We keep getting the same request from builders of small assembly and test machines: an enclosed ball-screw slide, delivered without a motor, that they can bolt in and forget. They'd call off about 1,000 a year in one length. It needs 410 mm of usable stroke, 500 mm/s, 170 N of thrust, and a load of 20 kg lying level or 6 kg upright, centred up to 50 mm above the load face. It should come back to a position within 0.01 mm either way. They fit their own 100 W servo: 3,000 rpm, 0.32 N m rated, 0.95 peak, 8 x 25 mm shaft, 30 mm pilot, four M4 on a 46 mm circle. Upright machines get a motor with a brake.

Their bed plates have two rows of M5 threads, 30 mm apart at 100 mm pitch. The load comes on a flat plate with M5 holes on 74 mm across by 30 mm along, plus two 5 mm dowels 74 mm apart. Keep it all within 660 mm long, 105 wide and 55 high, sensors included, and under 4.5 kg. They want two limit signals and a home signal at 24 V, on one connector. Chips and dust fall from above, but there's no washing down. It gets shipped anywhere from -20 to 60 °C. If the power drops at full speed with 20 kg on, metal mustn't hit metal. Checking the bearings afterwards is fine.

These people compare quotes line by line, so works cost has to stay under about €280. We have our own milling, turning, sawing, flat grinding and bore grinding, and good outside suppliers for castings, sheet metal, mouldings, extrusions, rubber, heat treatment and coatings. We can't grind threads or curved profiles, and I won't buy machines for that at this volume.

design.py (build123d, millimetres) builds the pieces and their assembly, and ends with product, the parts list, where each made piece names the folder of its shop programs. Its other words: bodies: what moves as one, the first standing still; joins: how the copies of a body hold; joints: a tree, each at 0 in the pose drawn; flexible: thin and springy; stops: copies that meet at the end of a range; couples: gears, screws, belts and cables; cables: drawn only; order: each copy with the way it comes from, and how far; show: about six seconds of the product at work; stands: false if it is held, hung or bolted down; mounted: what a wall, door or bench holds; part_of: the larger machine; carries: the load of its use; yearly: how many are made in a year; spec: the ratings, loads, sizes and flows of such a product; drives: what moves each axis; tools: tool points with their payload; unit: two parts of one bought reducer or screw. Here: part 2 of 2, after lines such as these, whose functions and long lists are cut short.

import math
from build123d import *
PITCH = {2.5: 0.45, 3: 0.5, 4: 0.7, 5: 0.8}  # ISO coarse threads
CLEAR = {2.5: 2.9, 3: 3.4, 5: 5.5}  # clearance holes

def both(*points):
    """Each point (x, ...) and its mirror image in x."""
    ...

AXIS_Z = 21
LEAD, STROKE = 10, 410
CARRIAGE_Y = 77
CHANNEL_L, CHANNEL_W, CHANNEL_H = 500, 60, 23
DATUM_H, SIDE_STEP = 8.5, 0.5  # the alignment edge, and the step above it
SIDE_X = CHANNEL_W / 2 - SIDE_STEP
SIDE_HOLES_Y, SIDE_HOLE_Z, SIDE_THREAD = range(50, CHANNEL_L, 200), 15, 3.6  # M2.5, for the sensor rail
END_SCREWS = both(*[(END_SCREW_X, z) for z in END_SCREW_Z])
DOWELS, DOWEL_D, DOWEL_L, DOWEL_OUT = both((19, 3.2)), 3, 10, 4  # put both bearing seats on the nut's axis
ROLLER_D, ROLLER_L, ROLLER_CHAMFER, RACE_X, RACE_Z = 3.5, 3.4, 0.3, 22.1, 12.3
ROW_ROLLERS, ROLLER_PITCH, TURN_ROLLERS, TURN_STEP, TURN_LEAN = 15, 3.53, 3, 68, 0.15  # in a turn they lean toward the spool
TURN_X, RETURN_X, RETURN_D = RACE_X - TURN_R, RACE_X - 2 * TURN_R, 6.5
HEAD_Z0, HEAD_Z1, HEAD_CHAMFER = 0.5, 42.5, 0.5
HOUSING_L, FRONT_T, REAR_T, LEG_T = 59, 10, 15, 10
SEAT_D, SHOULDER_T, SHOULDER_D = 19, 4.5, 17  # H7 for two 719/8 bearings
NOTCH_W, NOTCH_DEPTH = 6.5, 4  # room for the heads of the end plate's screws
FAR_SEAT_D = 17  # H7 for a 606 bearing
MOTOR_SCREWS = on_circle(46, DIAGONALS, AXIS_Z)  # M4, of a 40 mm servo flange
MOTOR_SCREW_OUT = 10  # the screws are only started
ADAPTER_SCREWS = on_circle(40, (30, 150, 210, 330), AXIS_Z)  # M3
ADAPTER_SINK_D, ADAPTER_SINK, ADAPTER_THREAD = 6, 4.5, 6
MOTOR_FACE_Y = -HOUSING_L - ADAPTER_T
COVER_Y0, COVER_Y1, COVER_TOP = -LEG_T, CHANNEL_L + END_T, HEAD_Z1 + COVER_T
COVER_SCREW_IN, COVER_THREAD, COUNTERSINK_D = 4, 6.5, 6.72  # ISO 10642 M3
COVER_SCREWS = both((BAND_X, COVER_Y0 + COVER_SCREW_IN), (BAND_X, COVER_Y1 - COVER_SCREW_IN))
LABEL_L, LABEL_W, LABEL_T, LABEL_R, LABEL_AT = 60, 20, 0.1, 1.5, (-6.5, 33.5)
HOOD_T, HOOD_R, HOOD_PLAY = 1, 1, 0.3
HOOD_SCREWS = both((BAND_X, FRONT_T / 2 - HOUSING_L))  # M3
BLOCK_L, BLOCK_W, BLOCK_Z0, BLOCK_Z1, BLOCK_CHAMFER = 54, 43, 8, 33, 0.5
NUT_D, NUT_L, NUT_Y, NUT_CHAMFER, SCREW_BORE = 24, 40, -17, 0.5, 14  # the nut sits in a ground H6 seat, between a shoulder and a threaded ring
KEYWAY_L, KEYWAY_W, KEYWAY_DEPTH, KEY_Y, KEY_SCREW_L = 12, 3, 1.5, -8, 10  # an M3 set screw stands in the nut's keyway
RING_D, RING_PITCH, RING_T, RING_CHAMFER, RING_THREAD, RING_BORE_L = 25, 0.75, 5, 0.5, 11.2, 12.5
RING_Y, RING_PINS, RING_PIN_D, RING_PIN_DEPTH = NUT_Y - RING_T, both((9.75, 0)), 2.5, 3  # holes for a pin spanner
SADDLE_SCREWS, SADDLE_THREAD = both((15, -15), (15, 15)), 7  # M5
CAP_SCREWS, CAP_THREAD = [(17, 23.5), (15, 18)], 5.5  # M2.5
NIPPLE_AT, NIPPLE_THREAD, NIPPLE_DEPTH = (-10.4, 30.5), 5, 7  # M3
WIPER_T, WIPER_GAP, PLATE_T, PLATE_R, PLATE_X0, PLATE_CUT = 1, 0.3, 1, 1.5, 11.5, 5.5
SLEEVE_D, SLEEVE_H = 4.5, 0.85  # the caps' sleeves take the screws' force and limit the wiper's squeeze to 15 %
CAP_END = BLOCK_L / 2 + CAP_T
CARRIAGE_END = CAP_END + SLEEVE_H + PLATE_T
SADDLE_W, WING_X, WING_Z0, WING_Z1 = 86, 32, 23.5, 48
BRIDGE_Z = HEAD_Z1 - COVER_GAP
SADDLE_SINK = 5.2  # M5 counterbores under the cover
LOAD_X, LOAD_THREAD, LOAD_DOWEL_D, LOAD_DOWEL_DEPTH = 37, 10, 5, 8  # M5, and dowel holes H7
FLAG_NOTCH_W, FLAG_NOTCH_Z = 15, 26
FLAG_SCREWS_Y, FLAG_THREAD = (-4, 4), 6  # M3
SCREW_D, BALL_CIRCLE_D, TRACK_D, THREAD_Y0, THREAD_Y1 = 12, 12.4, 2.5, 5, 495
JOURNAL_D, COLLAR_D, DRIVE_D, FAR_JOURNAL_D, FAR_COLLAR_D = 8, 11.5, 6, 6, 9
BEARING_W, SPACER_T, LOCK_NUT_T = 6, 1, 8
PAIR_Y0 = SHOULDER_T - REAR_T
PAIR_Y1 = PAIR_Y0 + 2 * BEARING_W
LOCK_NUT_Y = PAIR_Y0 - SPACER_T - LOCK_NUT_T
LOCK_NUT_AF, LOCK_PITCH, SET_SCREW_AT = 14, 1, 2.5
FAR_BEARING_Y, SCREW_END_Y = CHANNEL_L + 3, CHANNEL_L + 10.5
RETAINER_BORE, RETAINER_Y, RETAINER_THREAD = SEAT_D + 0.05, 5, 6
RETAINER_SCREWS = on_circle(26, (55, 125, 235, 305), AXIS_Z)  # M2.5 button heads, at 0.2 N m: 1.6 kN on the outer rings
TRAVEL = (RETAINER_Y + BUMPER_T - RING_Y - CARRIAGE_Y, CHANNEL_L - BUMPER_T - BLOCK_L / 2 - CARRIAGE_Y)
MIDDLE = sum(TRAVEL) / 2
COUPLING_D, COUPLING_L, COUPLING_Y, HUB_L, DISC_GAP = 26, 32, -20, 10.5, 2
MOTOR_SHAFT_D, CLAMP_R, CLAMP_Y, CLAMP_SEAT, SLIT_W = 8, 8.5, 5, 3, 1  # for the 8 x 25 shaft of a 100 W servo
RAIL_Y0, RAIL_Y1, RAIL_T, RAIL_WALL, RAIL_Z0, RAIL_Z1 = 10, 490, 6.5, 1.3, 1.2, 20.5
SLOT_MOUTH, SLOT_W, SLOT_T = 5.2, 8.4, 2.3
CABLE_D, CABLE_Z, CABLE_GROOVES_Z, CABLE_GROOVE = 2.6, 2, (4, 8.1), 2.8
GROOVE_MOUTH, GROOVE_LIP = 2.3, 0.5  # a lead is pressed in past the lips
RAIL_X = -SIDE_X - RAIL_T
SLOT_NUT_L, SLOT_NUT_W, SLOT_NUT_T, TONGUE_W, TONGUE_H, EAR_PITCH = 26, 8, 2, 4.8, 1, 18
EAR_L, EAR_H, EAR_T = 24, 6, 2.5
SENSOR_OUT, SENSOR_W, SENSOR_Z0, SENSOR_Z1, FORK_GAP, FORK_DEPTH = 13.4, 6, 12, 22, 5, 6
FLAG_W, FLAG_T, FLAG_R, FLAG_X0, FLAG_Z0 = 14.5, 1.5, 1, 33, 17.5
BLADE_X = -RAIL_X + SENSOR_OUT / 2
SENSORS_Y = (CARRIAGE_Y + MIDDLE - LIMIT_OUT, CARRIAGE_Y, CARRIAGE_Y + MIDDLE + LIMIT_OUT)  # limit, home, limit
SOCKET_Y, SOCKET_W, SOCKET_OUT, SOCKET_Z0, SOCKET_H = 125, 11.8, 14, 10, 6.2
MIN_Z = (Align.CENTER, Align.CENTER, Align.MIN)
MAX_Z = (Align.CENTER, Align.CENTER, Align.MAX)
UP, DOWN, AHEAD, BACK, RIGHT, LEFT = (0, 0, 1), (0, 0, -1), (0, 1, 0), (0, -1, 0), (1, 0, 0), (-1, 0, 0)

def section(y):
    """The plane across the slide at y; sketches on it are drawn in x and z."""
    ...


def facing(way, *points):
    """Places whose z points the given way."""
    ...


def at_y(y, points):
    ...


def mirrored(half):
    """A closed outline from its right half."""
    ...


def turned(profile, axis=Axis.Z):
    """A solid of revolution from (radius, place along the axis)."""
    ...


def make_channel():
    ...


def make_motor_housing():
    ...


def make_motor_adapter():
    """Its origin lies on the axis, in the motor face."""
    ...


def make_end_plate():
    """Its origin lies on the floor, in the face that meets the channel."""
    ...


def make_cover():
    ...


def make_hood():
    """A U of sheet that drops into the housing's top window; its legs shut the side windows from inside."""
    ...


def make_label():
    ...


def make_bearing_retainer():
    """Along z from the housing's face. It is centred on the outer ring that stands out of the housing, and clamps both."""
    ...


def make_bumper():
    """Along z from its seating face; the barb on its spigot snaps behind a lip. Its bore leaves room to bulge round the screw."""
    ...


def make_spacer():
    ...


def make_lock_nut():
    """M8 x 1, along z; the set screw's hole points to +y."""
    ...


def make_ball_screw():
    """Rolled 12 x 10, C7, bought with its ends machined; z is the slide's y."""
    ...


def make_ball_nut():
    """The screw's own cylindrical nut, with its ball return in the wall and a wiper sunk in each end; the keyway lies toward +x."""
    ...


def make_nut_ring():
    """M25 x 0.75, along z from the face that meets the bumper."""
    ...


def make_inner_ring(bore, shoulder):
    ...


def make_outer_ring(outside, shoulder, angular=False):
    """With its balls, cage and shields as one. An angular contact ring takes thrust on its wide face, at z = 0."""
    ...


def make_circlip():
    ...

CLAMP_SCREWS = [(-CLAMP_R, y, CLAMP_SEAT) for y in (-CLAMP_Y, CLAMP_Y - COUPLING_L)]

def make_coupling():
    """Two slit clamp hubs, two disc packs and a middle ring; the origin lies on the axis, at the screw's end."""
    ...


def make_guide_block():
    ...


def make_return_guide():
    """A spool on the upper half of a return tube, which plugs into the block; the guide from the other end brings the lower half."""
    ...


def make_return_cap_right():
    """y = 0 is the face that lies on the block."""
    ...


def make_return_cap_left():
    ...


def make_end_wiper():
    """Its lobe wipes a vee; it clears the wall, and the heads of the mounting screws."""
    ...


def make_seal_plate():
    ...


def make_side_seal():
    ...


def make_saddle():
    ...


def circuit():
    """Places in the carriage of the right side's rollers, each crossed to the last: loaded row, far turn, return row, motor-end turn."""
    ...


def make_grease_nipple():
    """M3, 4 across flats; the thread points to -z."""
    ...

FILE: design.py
# ---------------------------------------------------------------- sensor kit

def rail_outline():
    """In the slide's x and z: a T-slot for the nuts, with room for screw heads behind it, and two grooves for leads."""
    back, clear_of_datum = -SIDE_X, -CHANNEL_W / 2 - 0.2
    lips, floor, groove = RAIL_X + RAIL_WALL, -SIDE_X - RAIL_WALL, RAIL_X + CABLE_GROOVE + 1
    half = [(RAIL_X, SLOT_MOUTH / 2), (lips, SLOT_MOUTH / 2), (lips, SLOT_W / 2), (lips + SLOT_T, SLOT_W / 2), (lips + SLOT_T, SLOT_MOUTH / 2), (floor, SLOT_MOUTH / 2)]
    slot = [(x, SIDE_HOLE_Z + z) for x, z in half] + [(x, SIDE_HOLE_Z - z) for x, z in reversed(half)]
    half = [(RAIL_X, GROOVE_MOUTH / 2), (RAIL_X + GROOVE_LIP, GROOVE_MOUTH / 2), (RAIL_X + 2 * GROOVE_LIP, CABLE_GROOVE / 2), (groove, CABLE_GROOVE / 2)]
    grooves = [(x, middle + side * z) for middle in reversed(CABLE_GROOVES_Z) for side in (1, -1) for x, z in half[::side]]
    return [(clear_of_datum, RAIL_Z0), (clear_of_datum, DATUM_H + 0.5), (back, DATUM_H + 0.5), (back, RAIL_Z1), (RAIL_X, RAIL_Z1), *slot, *grooves, (RAIL_X, RAIL_Z0)]


def make_sensor_rail():
    with BuildPart() as rail:
        with BuildSketch(section(RAIL_Y0)):
            Polygon(*rail_outline(), align=None)
        extrude(amount=RAIL_Y1 - RAIL_Y0, dir=AHEAD)
        with Locations(*facing(RIGHT, *[(-SIDE_X, y, SIDE_HOLE_Z) for y in SIDE_HOLES_Y])):
            Hole(CLEAR[2.5] / 2)
    return rail.part


def slot_nut_outline():
    """A T whose tongue fills the slot's mouth."""
    return mirrored([(TONGUE_W / 2, -TONGUE_H), (TONGUE_W / 2, 0), (SLOT_NUT_W / 2, 0), (SLOT_NUT_W / 2, SLOT_NUT_T)])


def make_slot_nut():
    with BuildPart() as nut:
        with BuildSketch(section(0)):
            Polygon(*slot_nut_outline(), align=None)
        extrude(amount=SLOT_NUT_L / 2, both=True)
        with GridLocations(0, EAR_PITCH, 1, 2):
            Hole(3 / 2)
    return nut.part


def make_sensor_flag():
    """Placed in the carriage, under the far wing."""
    under, inner = FLAG_NOTCH_Z - FLAG_T, -BLADE_X + FLAG_T / 2
    with BuildPart() as flag:
        with BuildSketch(section(0)) as profile:
            Polygon((-FLAG_X0, FLAG_NOTCH_Z), (inner - FLAG_T, FLAG_NOTCH_Z), (inner - FLAG_T, FLAG_Z0), (inner, FLAG_Z0), (inner, under), (-FLAG_X0, under), align=None)
            fillet(profile.vertices().sort_by_distance((inner, under, 0))[0], FLAG_R)
            fillet(profile.vertices().sort_by_distance((inner - FLAG_T, FLAG_NOTCH_Z, 0))[0], FLAG_R + FLAG_T)
        extrude(amount=FLAG_W / 2, both=True)
        with Locations(*[(-LOAD_X, y, FLAG_NOTCH_Z) for y in FLAG_SCREWS_Y]):
            Hole(CLEAR[3] / 2)
    return flag.part


def ears():
    """The foot by which sensors and socket lie on the rail, whose face is x = 0."""
    with BuildPart() as foot:
        with BuildSketch(Plane.YZ):
            with Locations((0, SIDE_HOLE_Z)):
                SlotOverall(EAR_L, EAR_H)
                with GridLocations(EAR_PITCH, 0, 2, 1):
                    Circle(3.2 / 2, mode=Mode.SUBTRACT)
        extrude(amount=-EAR_T)
    return foot.part


def make_sensor():
    """Slotted optical sensor, T shape, with a 5 mm fork."""
    with BuildPart() as sensor:
        add(ears())
        with Locations((-SENSOR_OUT / 2, 0, SENSOR_Z1)):
            Box(SENSOR_OUT, SENSOR_W, SENSOR_Z1 - SENSOR_Z0, align=MAX_Z)
            Box(FORK_GAP, SENSOR_W, FORK_DEPTH, align=MAX_Z, mode=Mode.SUBTRACT)
        with Locations(*facing(LEFT, (-SENSOR_OUT, 0, SIDE_HOLE_Z))):  # indicator
            Cylinder(1, 0.4, align=MIN_Z)
    return sensor.part


def make_socket():
    """Nine pins in a keyed shroud that faces away from the rail."""
    with BuildPart() as socket:
        add(ears())
        with Locations((-SOCKET_OUT / 2, 0, SOCKET_Z0)):
            Box(SOCKET_OUT, SOCKET_W, SOCKET_H, align=MIN_Z)
        with BuildSketch(Plane.YZ.offset(-SOCKET_OUT)) as mouth:
            with Locations((0, SOCKET_Z0 + SOCKET_H / 2)):
                Rectangle(SOCKET_W - 1.6, SOCKET_H - 1.6)
                chamfer(mouth.vertices().group_by(Axis.Y)[-1], 1)
                with Locations(*[(k - 4, 1 if k % 2 else -1) for k in range(9)]):
                    Rectangle(0.5, 0.5, mode=Mode.SUBTRACT)
        extrude(amount=4, mode=Mode.SUBTRACT)
    return socket.part


# ---------------------------------------------------------------- standard parts

def shank(d, length, top=0):
    return [(0, -length), (0.38 * d, -length), (d / 2, 0.12 * d - length), (d / 2, top)]


def screw(profile, top, key, depth):
    with BuildPart() as body:
        add(turned([*profile, (0, top)]))
        with BuildSketch(Plane.XY.offset(top)):
            RegularPolygon(key / 2, 6, major_radius=False)
        extrude(amount=-depth, mode=Mode.SUBTRACT)
    return body.part


def make_cap_screw(d, length):
    """ISO 4762."""
    head, key = {2.5: (4.5, 2), 3: (5.5, 2.5), 4: (7, 3), 5: (8.5, 4)}[d]
    return screw([*shank(d, length), (head / 2, 0), (head / 2, 0.9 * d), (head / 2 - 0.1 * d, d)], d, key, 0.55 * d)


def make_button_screw(d, length):
    """ISO 7380."""
    head, high, key = {2.5: (4.7, 1.4, 1.5), 3: (5.7, 1.65, 2)}[d]
    with BuildPart() as body:
        with BuildSketch(Plane.XZ):
            with BuildLine():
                Polyline((0.65 * key, high), (0, high), *shank(d, length), (head / 2, 0), (head / 2, 0.15 * high))
                RadiusArc((head / 2, 0.15 * high), (0.65 * key, high), -0.55 * head)
            make_face()
        revolve(axis=Axis.Z)
        with BuildSketch(Plane.XY.offset(high)):
            RegularPolygon(key / 2, 6, major_radius=False)
        extrude(amount=-0.6 * high, mode=Mode.SUBTRACT)
    return body.part


def make_countersunk_screw(length):
    """ISO 10642 M3."""
    return screw([*shank(3, length, (3 - COUNTERSINK_D) / 2), (COUNTERSINK_D / 2, 0)], 0, 2, 1.3)


def make_set_screw(length):
    """ISO 4026 M3."""
    return screw(shank(3, length), 0, 1.5, 1.2)


def make_dowel():
    """ISO 8734; along z from its chamfered end."""
    lead = 0.5
    with BuildPart() as pin:
        add(turned([(0, 0), (DOWEL_D / 2 - lead * math.tan(math.radians(15)), 0), (DOWEL_D / 2, lead), (DOWEL_D / 2, DOWEL_L), (0, DOWEL_L)]))
        fillet(pin.edges().sort_by(Axis.Z)[-1], 0.08 * DOWEL_D)
    return pin.part


def make_spring_washer():
    """DIN 127 B, M4."""
    outside, inside, thick = 7.6, 4.1, 0.9
    with BuildPart() as washer:
        Cylinder(outside / 2, thick, align=MIN_Z)
        Hole(inside / 2)
        with Locations(Location((outside / 2, 0, thick / 2), (30, 0, 0))):
            Box(outside / 2, 0.3, 4 * thick, mode=Mode.SUBTRACT)
    return washer.part


def make_roller():
    with BuildPart() as roller:
        Cylinder(ROLLER_D / 2, ROLLER_L)
        chamfer(roller.edges().filter_by(GeomType.CIRCLE), ROLLER_CHAMFER)
    return roller.part


if __name__ == "__main__":
    carriage, end_for_end, along_y = Pos(0, CARRIAGE_Y, 0), Rot(0, 0, 180), Rot(-90, 0, 0)
    ends = [carriage * end_for_end, carriage]  # motor end, far end
    sides = [carriage, carriage * end_for_end]  # right, left

    def on_axis(y):
        return Pos(0, y, AXIS_Z) * along_y

    def on_caps(y, thickness):
        """For a flat piece whose outer face lies at y; on the left caps it is turned over."""
        return [end * section(y).location * flip for end in ends for flip in (Location(), Pos(0, 0, thickness) * Rot(0, 180, 0))]

    m25x4, m25x8, m25x10, m25x14 = make_button_screw(2.5, 4), make_cap_screw(2.5, 8), make_button_screw(2.5, 10), make_button_screw(2.5, 14)
    m3x6, m3x8, m3x10, m3x12, m3x16 = make_button_screw(3, 6), make_countersunk_screw(8), make_cap_screw(3, 10), make_cap_screw(3, 12), make_cap_screw(3, 16)
    m4x14, m5x8, washer, dowel, roller = make_cap_screw(4, 14), make_cap_screw(5, 8), make_spring_washer(), make_dowel(), make_roller()
    inner_ring, outer_ring, bumper = make_inner_ring(JOURNAL_D, COLLAR_D), make_outer_ring(SEAT_D, COLLAR_D, angular=True), make_bumper()
    cap_right, cap_left, guide = make_return_cap_right(), make_return_cap_left(), make_return_guide()
    wiper, seal_plate, side_seal, sensor, slot_nut = make_end_wiper(), make_seal_plate(), make_side_seal(), make_sensor(), make_slot_nut()
    pair = [on_axis(PAIR_Y0), on_axis(PAIR_Y1) * Rot(180, 0, 0)]  # face to face
    dowels = [*facing(BACK, *at_y(DOWEL_L - DOWEL_OUT, DOWELS)), *facing(AHEAD, *at_y(CHANNEL_L + DOWEL_OUT - DOWEL_L, DOWELS))]
    on_rail = (*SENSORS_Y, SOCKET_Y)

    assembly = Compound(children=[
        make_channel(),  # Channel-1
        *[place * dowel for place in dowels],  # Dowel
        make_motor_housing(),  # Motor housing-1
        Pos(0, MOTOR_FACE_Y, AXIS_Z) * make_motor_adapter(),  # Motor adapter-1
        Pos(0, CHANNEL_L, 0) * make_end_plate(),  # End plate-1
        make_cover(),  # Cover-1
        Pos(*LABEL_AT, COVER_TOP) * make_label(),  # Label-1
        *[place * m3x16 for place in facing(BACK, *at_y(-LEG_T, END_SCREWS))],  # Housing screw
        *[place * m3x12 for place in facing(AHEAD, *at_y(COVER_Y1 - NOTCH_DEPTH, END_SCREWS))],  # End plate screw
        *[place * m3x10 for place in facing(BACK, *at_y(MOTOR_FACE_Y + ADAPTER_SINK, ADAPTER_SCREWS))],  # Adapter screw
        *[place * washer for place in facing(BACK, *at_y(MOTOR_FACE_Y, MOTOR_SCREWS))],  # Spring washer
        *[place * m4x14 for place in facing(BACK, *at_y(MOTOR_FACE_Y - MOTOR_SCREW_OUT, MOTOR_SCREWS))],  # Motor screw
        *[Pos(x, y, COVER_TOP) * m3x8 for x, y in COVER_SCREWS],  # Cover screw
        make_hood(),  # Hood-1
        *[Pos(x, y, HEAD_Z1 + HOOD_T) * m3x6 for x, y in HOOD_SCREWS],  # Hood screw
        *[place * outer_ring for place in pair],  # Fixed bearing outer ring
        *[place * inner_ring for place in pair],  # Fixed bearing inner ring
        on_axis(0) * make_bearing_retainer(),  # Bearing retainer-1
        *[place * m25x10 for place in facing(AHEAD, *at_y(RETAINER_Y, RETAINER_SCREWS))],  # Retainer screw
        on_axis(RETAINER_Y) * bumper,  # Bumper-1
        on_axis(CHANNEL_L) * Rot(180, 0, 0) * bumper,  # Bumper-2
        on_axis(FAR_BEARING_Y) * make_outer_ring(FAR_SEAT_D, FAR_COLLAR_D),  # Far bearing outer ring-1
        on_axis(FAR_BEARING_Y) * make_inner_ring(FAR_JOURNAL_D, FAR_COLLAR_D),  # Far bearing inner ring-1
        on_axis(FAR_BEARING_Y + BEARING_W) * make_circlip(),  # Circlip-1
        on_axis(0) * make_ball_screw(),  # Ball screw-1
        on_axis(PAIR_Y0 - SPACER_T) * make_spacer(),  # Spacer-1
        on_axis(LOCK_NUT_Y) * Rot(0, 0, 180) * make_lock_nut(),  # Lock nut-1
        Pos(0, LOCK_NUT_Y + SET_SCREW_AT, AXIS_Z + JOURNAL_D / 2 + 3) * make_set_screw(3),  # Set screw-1
        Pos(0, COUPLING_Y, AXIS_Z) * make_coupling(),  # Coupling-1
        *[Pos(0, COUPLING_Y, AXIS_Z) * Pos(*place) * m25x8 for place in CLAMP_SCREWS],  # Clamp screw
        carriage * make_guide_block(),  # Guide block-1
        on_axis(CARRIAGE_Y + NUT_Y) * make_ball_nut(),  # Ball nut-1
        on_axis(CARRIAGE_Y + RING_Y) * make_nut_ring(),  # Nut ring-1
        carriage * facing(RIGHT, (NUT_D / 2 - KEYWAY_DEPTH + KEY_SCREW_L, KEY_Y, AXIS_Z))[0] * make_set_screw(KEY_SCREW_L),  # Key screw-1
        carriage * facing(AHEAD, *at_y(BLOCK_L / 2, [NIPPLE_AT]))[0] * make_grease_nipple(),  # Grease nipple-1
        *[side * place * roller for side in sides for place in circuit()],  # Roller
        *[end * Pos(x, BLOCK_L / 2, RACE_Z) * Rot(0, flip, 0) * guide for end in ends for x, flip in ((TURN_X, 0), (-TURN_X, 180))],  # Return guide
        *[end * Pos(0, BLOCK_L / 2, 0) * cap_right for end in ends],  # Return cap right
        *[end * Pos(0, BLOCK_L / 2, 0) * cap_left for end in ends],  # Return cap left
        *[side * side_seal for side in sides],  # Side seal
        *[place * wiper for place in on_caps(CAP_END + SLEEVE_H, WIPER_T)],  # End wiper
        *[place * seal_plate for place in on_caps(CARRIAGE_END, PLATE_T)],  # Seal plate
        *[end * place * m25x14 for end in ends for place in facing(AHEAD, *at_y(CARRIAGE_END, both(*CAP_SCREWS)))],  # Seal screw
        carriage * make_saddle(),  # Saddle-1
        *[carriage * Pos(x, y, BRIDGE_Z - SADDLE_SINK) * m5x8 for x, y in SADDLE_SCREWS],  # Saddle screw
        carriage * make_sensor_flag(),  # Sensor flag-1
        *[carriage * place * m3x6 for place in facing(DOWN, *[(-LOAD_X, y, FLAG_NOTCH_Z - FLAG_T) for y in FLAG_SCREWS_Y])],  # Flag screw
        make_sensor_rail(),  # Sensor rail-1
        *[place * m25x4 for place in facing(LEFT, *[(-SIDE_X - RAIL_WALL, y, SIDE_HOLE_Z) for y in SIDE_HOLES_Y])],  # Rail screw
        *[Pos(RAIL_X + RAIL_WALL, y, SIDE_HOLE_Z) * Rot(0, 90, 0) * slot_nut for y in on_rail],  # Slot nut
        *[Pos(RAIL_X, y, 0) * sensor for y in SENSORS_Y],  # Sensor
        Pos(RAIL_X, SOCKET_Y, 0) * make_socket(),  # Socket-1
        *[place * m3x6 for place in facing(LEFT, *[(RAIL_X - EAR_T, y + side * EAR_PITCH / 2, SIDE_HOLE_Z) for y in on_rail for side in (-1, 1)])],  # Sensor screw
    ])


def copies(name, last, first=1):
    return [f"{name}-{k}" for k in range(first, last + 1)]


def put(names, way, travel):
    return {"put": [names] if isinstance(names, str) else names, "from": list(way), "travel": travel}


def made(name, material, finish, **more):
    return {name: {"folder": name.lower().replace(" ", "_"), "material": material, "finish": finish, **more}}


def thread(male, d, pitch, start, end):
    return {"male": male, "d": d, "pitch": pitch, "from": list(start), "to": list(end)}


def rollers(side, part):
    """The rollers of the right (0) or left (1) circuit in its loaded row (0), first turn (1), return row (2) or second turn (3), from the motor end."""
    first = (2 * side + part // 2) * (ROW_ROLLERS + TURN_ROLLERS) + part % 2 * ROW_ROLLERS
    names = copies("Roller", first + (TURN_ROLLERS if part % 2 else ROW_ROLLERS), first + 1)
    return names if side == part // 2 else names[::-1]


def filled_cap(cap, turn, way, travel):
    """A cap, laid open side up, takes its turn's rollers in grease, and goes onto its pegs with them."""
    inward = [-v for v in way]
    return [{"group": f"filled {cap}", "steps": [{"put": [cap]}, put(turn[1::2], inward, 10), put(turn[0::2], inward, 10)]}, put(f"@filled {cap}", way, travel)]


def lead(y, socket_y, out, tucked=False):
    """A sensor's lead: down from the sensor, along the rail (in its groove, if tucked) and up into the socket."""
    way, x, groove = math.copysign(1, socket_y - y), RAIL_X - out, RAIL_X + CABLE_GROOVE / 2 + 0.5
    run = [(x, y + way * (SENSOR_Z0 - CABLE_Z), CABLE_Z), (x, socket_y - way * (SOCKET_Z0 - CABLE_Z), CABLE_Z)]
    if tucked:
        run[1:1] = [(groove, along, CABLE_GROOVES_Z[0]) for along in (y + way * 45, socket_y - way * 45)]
        run[1:1] = [(RAIL_X - CABLE_D, y + way * 28, CABLE_GROOVES_Z[0])]
        run[-1:-1] = [(RAIL_X - CABLE_D, socket_y - way * 28, CABLE_GROOVES_Z[0])]
    return {"d": CABLE_D, "finish": "black rubber",
            "through": [["frame", [x, y, SENSOR_Z0], list(DOWN)], *[["frame", list(point), [0, way, 0]] for point in run], ["frame", [x, socket_y, SOCKET_Z0], list(UP)]]}


BLACK_ANODISED, BLACK_STEEL, BRIGHT = "#2e2f38 anodised aluminium", "blackened steel", "stainless steel"
# Such slides mostly have the nut's track ground in the block itself. The shop has no thread grinder, so the block takes the screw's stock nut
BALL_SCREW = "rolled ball screw and nut 12 x 10, C7, thread 490 long, 2.1 kN, cylindrical nut 24 x 40 with keyway, balls graded for an axial play of 0.01 at most, ends machined to order"
# The pair's preload is ground into its rings; retainer and lock nut only clamp them.
FIXED_BEARING = "angular contact ball bearing 719/8 AC, 8 x 19 x 6, 25 degrees, matched pair DF (face to face), light preload"
FAR_BEARING = "deep-groove ball bearing 606-2Z, 6 x 17 x 6"
ALL_ROLLERS = 4 * (ROW_ROLLERS + TURN_ROLLERS)

product = {
    "name": "LK60 enclosed ball-screw slide, 410 mm stroke",
    "yearly": 1000,
    "part_of": "automation machine, which brings the 100 W servo and its drive",
    "stands": False,
    "mounted": ["Channel-1"],
    "pieces": {
        **made("Channel", "bearing steel 100Cr6", BLACK_STEEL),
        **made("Motor housing", "aluminium 6061-T6", BLACK_ANODISED),
        **made("Motor adapter", "aluminium 6061-T6", BLACK_ANODISED),
        **made("End plate", "aluminium 6061-T6", BLACK_ANODISED),
        **made("Cover", "aluminium 6063-T6", BLACK_ANODISED),
        **made("Hood", "steel DC01", BLACK_STEEL),
        **made("Label", "PET", "white plastic"),
        **made("Bearing retainer", "steel C45", BLACK_STEEL),
        **made("Bumper", "TPU", "black rubber"),
        **made("Spacer", "steel C45", "bright steel"),
        **made("Lock nut", "steel C45", BLACK_STEEL),
        **made("Guide block", "case-hardening steel 16MnCr5", BLACK_STEEL,
               threads=[thread(False, RING_D, RING_PITCH, (0, -BLOCK_L / 2, AXIS_Z), (0, RING_THREAD - BLOCK_L / 2, AXIS_Z))]),
        **made("Nut ring", "steel C45", BLACK_STEEL, threads=[thread(True, RING_D, RING_PITCH, (0, 0, 0), (0, 0, RING_T))]),
        **made("Return cap right", "acetal (POM)", "#d8d2a8 plastic"),
        **made("Return cap left", "acetal (POM)", "#d8d2a8 plastic"),
        **made("Return guide", "acetal (POM)", "#d8d2a8 plastic"),
        **made("Side seal", "rubber NBR", "black rubber"),
        **made("End wiper", "rubber NBR", "black rubber"),
        **made("Seal plate", "steel DC01", BLACK_STEEL),
        **made("Saddle", "aluminium 6061-T6", BLACK_ANODISED),
        **made("Sensor flag", "steel DC01", BLACK_STEEL),
        **made("Sensor rail", "aluminium 6063-T6", BLACK_ANODISED),
        **made("Slot nut", "aluminium 6063-T6", "aluminium"),
        "Ball screw": {"bought": BALL_SCREW, "material": "bearing steel", "finish": "bright steel", "grams": 425,
                       "threads": [thread(True, SCREW_D, LEAD, (0, 0, THREAD_Y0), (0, 0, THREAD_Y1)), thread(True, JOURNAL_D, LOCK_PITCH, (0, 0, COUPLING_Y), (0, 0, PAIR_Y0))]},
        "Ball nut": {"bought": BALL_SCREW, "material": "bearing steel", "finish": "grey steel", "grams": 100,
                     "threads": [thread(False, SCREW_D, LEAD, (0, 0, 0), (0, 0, NUT_L))]},
        "Fixed bearing outer ring": {"bought": FIXED_BEARING, "material": "bearing steel", "finish": "bright steel", "grams": 5},
        "Fixed bearing inner ring": {"bought": FIXED_BEARING, "material": "bearing steel", "finish": "bright steel", "grams": 2},
        "Far bearing outer ring": {"bought": FAR_BEARING, "material": "bearing steel", "finish": "bright steel", "grams": 4.5},
        "Far bearing inner ring": {"bought": FAR_BEARING, "material": "bearing steel", "finish": "bright steel", "grams": 1.5},
        "Coupling": {"bought": "double-disc clamp coupling 26 x 32, bores 6 and 8, 1.5 N m", "material": "aluminium", "finish": "aluminium", "grams": 38,
                     "threads": [thread(False, 2.5, PITCH[2.5], (x, y, -SLIT_W / 2), (x, y, -8)) for x, y, _ in CLAMP_SCREWS]},
        "Circlip": {"bought": "shaft circlip DIN 471 6 x 0.7, groove 5.7 x 0.8", "material": "spring steel", "finish": "bright steel", "grams": 0.143, "flexible": True},
        "Spring washer": {"bought": "spring lock washer M4, DIN 127 B, 4.1 x 7.6 x 0.9", "material": BRIGHT, "finish": BRIGHT, "grams": 0.186},
        "Grease nipple": {"bought": "grease nipple M3, straight, 4 across flats", "material": "brass", "finish": "brass", "grams": 0.7, "threads": [thread(True, 3, PITCH[3], (0, 0, 0), (0, 0, -4))]},
        "Sensor": {"bought": "slot photoelectric sensor, 5 mm fork, NPN, 5 to 24 V, 15 mA, output 100 mA, with three-core lead", "material": "PBT", "finish": "black plastic", "grams": 6},
        "Socket": {"bought": "keyed 9-pin socket with mounting ears, 2 mm pitch, 50 V 2 A", "material": "PA6", "finish": "black plastic", "grams": 2},
        # Rollers are picked from grades 0.001 apart for a light preload; all are drawn at 3.5
        "Roller": {"bought": "cylindrical roller 3.5 x 3.4, crowned, for crossed-roller guides", "material": "bearing steel", "finish": "bright steel", "grams": 0.25},
        "Dowel": {"bought": "hardened dowel pin 3 m6 x 10, steel, ISO 8734", "material": "hardened steel, 60 HRC", "finish": "ground steel", "grams": 0.55},
        # The nut ring and all screws but the clamp screws go in with medium threadlocker; the motor and hood screws come pre-coated.
        # The cover's far screws get only 0.15 N m, so that it slides under them.
        "Set screw": {"bought": "ISO4026 M3x3", "finish": BLACK_STEEL},
        "Key screw": {"bought": "ISO4026 M3x10", "finish": BLACK_STEEL},
        "Housing screw": {"bought": "ISO4762 M3x16", "finish": BRIGHT},
        "End plate screw": {"bought": "ISO4762 M3x12", "finish": BRIGHT},
        "Adapter screw": {"bought": "ISO4762 M3x10", "finish": BRIGHT},
        "Clamp screw": {"bought": "ISO4762 M2.5x8", "finish": BLACK_STEEL},
        "Motor screw": {"bought": "ISO4762 M4x14", "finish": BRIGHT},
        "Cover screw": {"bought": "ISO10642 M3x8", "finish": BLACK_STEEL},
        "Hood screw": {"bought": "ISO7380 M3x6", "finish": BLACK_STEEL},
        "Retainer screw": {"bought": "ISO7380 M2.5x10", "finish": BLACK_STEEL},
        "Seal screw": {"bought": "ISO7380 M2.5x14", "finish": BRIGHT},
        "Saddle screw": {"bought": "ISO4762 M5x8", "finish": BLACK_STEEL},
        "Flag screw": {"bought": "ISO7380 M3x6", "finish": BLACK_STEEL},
        "Rail screw": {"bought": "ISO7380 M2.5x4", "finish": BLACK_STEEL},
        "Sensor screw": {"bought": "ISO7380 M3x6", "finish": BLACK_STEEL},
    },
    "bodies": {
        "frame": ["Channel-1"],
        "spindle": ["Ball screw-1", *copies("Fixed bearing inner ring", 2), "Far bearing inner ring-1", "Circlip-1", "Spacer-1", "Lock nut-1", "Set screw-1",
                    "Coupling-1", *copies("Clamp screw", 2)],
        "carriage": ["Guide block-1", "Ball nut-1", "Nut ring-1", "Key screw-1", "Grease nipple-1", *copies("Roller", ALL_ROLLERS), *copies("Return guide", 4),
                     *copies("Return cap right", 2), *copies("Return cap left", 2), *copies("Side seal", 2), *copies("End wiper", 4), *copies("Seal plate", 4),
                     *copies("Seal screw", 8), "Saddle-1", *copies("Saddle screw", 4), "Sensor flag-1", *copies("Flag screw", 2)],
    },

    "joins": [
        *[[name, "Guide block-1", "glue"] for name in copies("Side seal", 2)],
        *[[name, "Channel-1", "press"] for name in copies("Dowel", 4)],
        ["Label-1", "Cover-1", "glue"],
        ["Bumper-1", "Bearing retainer-1", "snap"],
        ["Bumper-2", "End plate-1", "snap"],
        ["Far bearing inner ring-1", "Ball screw-1", "press"],  # the journal is ground to k5; both are drawn at 6
        ["Circlip-1", "Ball screw-1", "snap"],
        ["Coupling-1", "Ball screw-1", "clamp"],
    ],
    "joints": [
        {"name": "travel", "type": "slide", "on": "frame", "moves": "carriage", "at": [0, CARRIAGE_Y, AXIS_Z], "axis": list(AHEAD), "range": list(TRAVEL)},
        {"name": "screw", "type": "hinge", "on": "frame", "moves": "spindle", "at": [0, PAIR_Y0 + BEARING_W, AXIS_Z], "axis": list(AHEAD)},
    ],
    "couples": [{"follows": "screw", "drive": "travel", "ratio": -360 / LEAD, "between": ["Ball screw-1", "Ball nut-1"], "unit": True}],
    "stops": [{"joint": "travel", "at": TRAVEL[0], "between": ["Nut ring-1", "Bumper-1"]}, {"joint": "travel", "at": TRAVEL[1], "between": ["Guide block-1", "Bumper-2"]}],
    "drives": [],  # a bare axis: it is sold without a motor, and runs back under load unless the buyer's motor has a brake
    "tools": [{"on": "Saddle-1", "at": [0, CARRIAGE_Y, WING_Z1], "payload_kg": 20}],  # level; 6 upright
    "carries": [{"on": ["Saddle-1"], "newtons": 200}],
    # One rail: 24 V DC from the machine's controller, 45 mA for the three sensors; each open-collector output sinks up to 100 mA
    # while its beam is free, so a broken lead stops the axis as a limit does. The limits trip 6.5 mm before the bumpers:
    # the servo's peak torque stops 20 kg from 500 mm/s in 5.5 mm, which leaves 2 ms for sensor and drive. They slide along the rail.
    # Socket pins 1-3: motor-end limit (+24 V, out, 0 V), to the drive's overtravel input. Pins 4-6: home sensor, to its home input. Pins 7-9: far limit.
    # Motor, brake, encoder, drive, fuse and stop button belong to the machine.
    "cables": [lead(SENSORS_Y[0], SOCKET_Y - 3, 8.2), lead(SENSORS_Y[1], SOCKET_Y - 3, 5.2), lead(SENSORS_Y[2], SOCKET_Y + 3, 6.7, tucked=True)],
    "order": [
        {"put": ["Channel-1"]},
        put(copies("Dowel", 2), BACK, 10),
        put(copies("Dowel", 4, 3), AHEAD, 10),
        {"group": "runner", "steps": [
            {"put": ["Guide block-1"]},
            put(["Ball screw-1", "Ball nut-1"], BACK, 480),
            put("Key screw-1", RIGHT, 15),
            put("Nut ring-1", BACK, 95),
            put("Grease nipple-1", AHEAD, 10),
            put(copies("Return guide", 2), BACK, 60),
            put(copies("Return guide", 4, 3), AHEAD, 60),
            put("Side seal-1", RIGHT, 10),
            put("Side seal-2", LEFT, 10),
            *filled_cap("Return cap left-1", rollers(0, 3), BACK, 15),
            *filled_cap("Return cap right-1", rollers(1, 1), BACK, 15),
            put(copies("End wiper", 2), BACK, 10),
            put(copies("Seal plate", 2), BACK, 10),
            put(copies("Seal screw", 4), BACK, 18),
            *[put(list(two), AHEAD, BLOCK_L + 10) for two in zip(rollers(0, 2), rollers(1, 2))]]},
        # The loaded rows are fed into the closed vees, and the far caps shut them in. The maker does this in a short loading rail, ground a little wide,
        # that is butted to the far end, and rolls the runner over from it; here it is done in the channel
        put("@runner", AHEAD, 540),
        *[put(list(two), AHEAD, CHANNEL_L - CARRIAGE_Y + BLOCK_L) for two in zip(rollers(0, 0), rollers(1, 0))],
        *filled_cap("Return cap right-2", rollers(0, 1), AHEAD, 410),
        *filled_cap("Return cap left-2", rollers(1, 3), AHEAD, 410),
        put(copies("End wiper", 4, 3), AHEAD, 405),
        put(copies("Seal plate", 4, 3), AHEAD, 405),
        put(copies("Seal screw", 8, 5), AHEAD, 18),
        {"group": "motor end", "steps": [
            {"put": ["Motor housing-1"]},
            put(["Fixed bearing outer ring-1", "Fixed bearing inner ring-1"], AHEAD, 20),
            put(["Fixed bearing outer ring-2", "Fixed bearing inner ring-2"], AHEAD, 15),
            put("Bearing retainer-1", AHEAD, 10),
            put(copies("Retainer screw", 4), AHEAD, 14),
            put("Bumper-1", AHEAD, 10)]},
        put("@motor end", BACK, 50),
        {"put": copies("Housing screw", 4)[0::2], "path": [[0, -18, 0], [12, 0, 0]]},
        {"put": copies("Housing screw", 4)[1::2], "path": [[0, -18, 0], [-12, 0, 0]]},
        put("Spacer-1", BACK, 50),
        put("Lock nut-1", BACK, 50),
        put("Set screw-1", UP, 25),
        {"group": "far end", "steps": [{"put": ["End plate-1"]}, put("Bumper-2", BACK, 10)]},
        put("@far end", AHEAD, 25),
        put(["Far bearing outer ring-1", "Far bearing inner ring-1"], AHEAD, 12),
        put("Circlip-1", AHEAD, 6),
        put(copies("End plate screw", 4), AHEAD, 18),
        put("Sensor rail-1", LEFT, 15),
        put(copies("Rail screw", 3), LEFT, 15),
        put("Slot nut-4", BACK, 135),
        put("Slot nut-2", BACK, 90),
        put("Slot nut-1", BACK, 50),
        put("Slot nut-3", AHEAD, 45),
        put([*copies("Sensor", 3), "Socket-1"], LEFT, 20),
        put(copies("Sensor screw", 8), LEFT, 15),
        {"group": "table", "steps": [{"put": ["Saddle-1"]}, put("Sensor flag-1", DOWN, 10), put(copies("Flag screw", 2), DOWN, 12)]},
        put("@table", UP, 30),
        put(copies("Saddle screw", 4), UP, 20),
        {"group": "coupling", "steps": [{"put": ["Coupling-1"]}, put(copies("Clamp screw", 2), UP, 18)]},
        put("@coupling", BACK, 45),  # its screws are tightened through the top window
        put("Motor adapter-1", BACK, 10),
        put(copies("Adapter screw", 4), BACK, 18),
        put(copies("Spring washer", 4), BACK, 5),
        put(copies("Motor screw", 4), BACK, 10),
        put("Cover-1", UP, 15),
        put(copies("Cover screw", 4), UP, 12),
        put("Hood-1", UP, 40),  # the buyer lifts it off to clamp the motor's shaft
        put(copies("Hood screw", 2), UP, 12),
        put("Label-1", UP, 5),
    ],
    "show": [{"move": {"travel": MIDDLE - STROKE / 2}, "seconds": 0.6}, {"move": {"travel": MIDDLE + STROKE / 2}, "seconds": 2},
             {"move": {"travel": 170}, "seconds": 1.2}, {"move": {"travel": 250}, "seconds": 0.8}, {"move": {"travel": 0}, "seconds": 1.4}],
    "spec": {
        "grams": 3950,
        "volts": 24,
        "mates": [["Motor adapter-1", "PCD 46"]],
        "work": [{"drive": "screw", "by": "motor", "out": "travel", "travel": STROKE, "newtons": 170, "rated": 320}],  # the buyer's 100 W servo
        "loads": [{"on": "Saddle-1", "newtons": 170, "way": list(AHEAD), "at": [0, CARRIAGE_Y, WING_Z1]}, {"joint": "screw", "newton_metres": 0.95},
                  {"on": "End plate-1", "newtons": 2400, "way": list(AHEAD), "at": [0, CHANNEL_L, AXIS_Z]}],  # rated thrust, peak torque, and an unbraked run into a bumper
    },
}
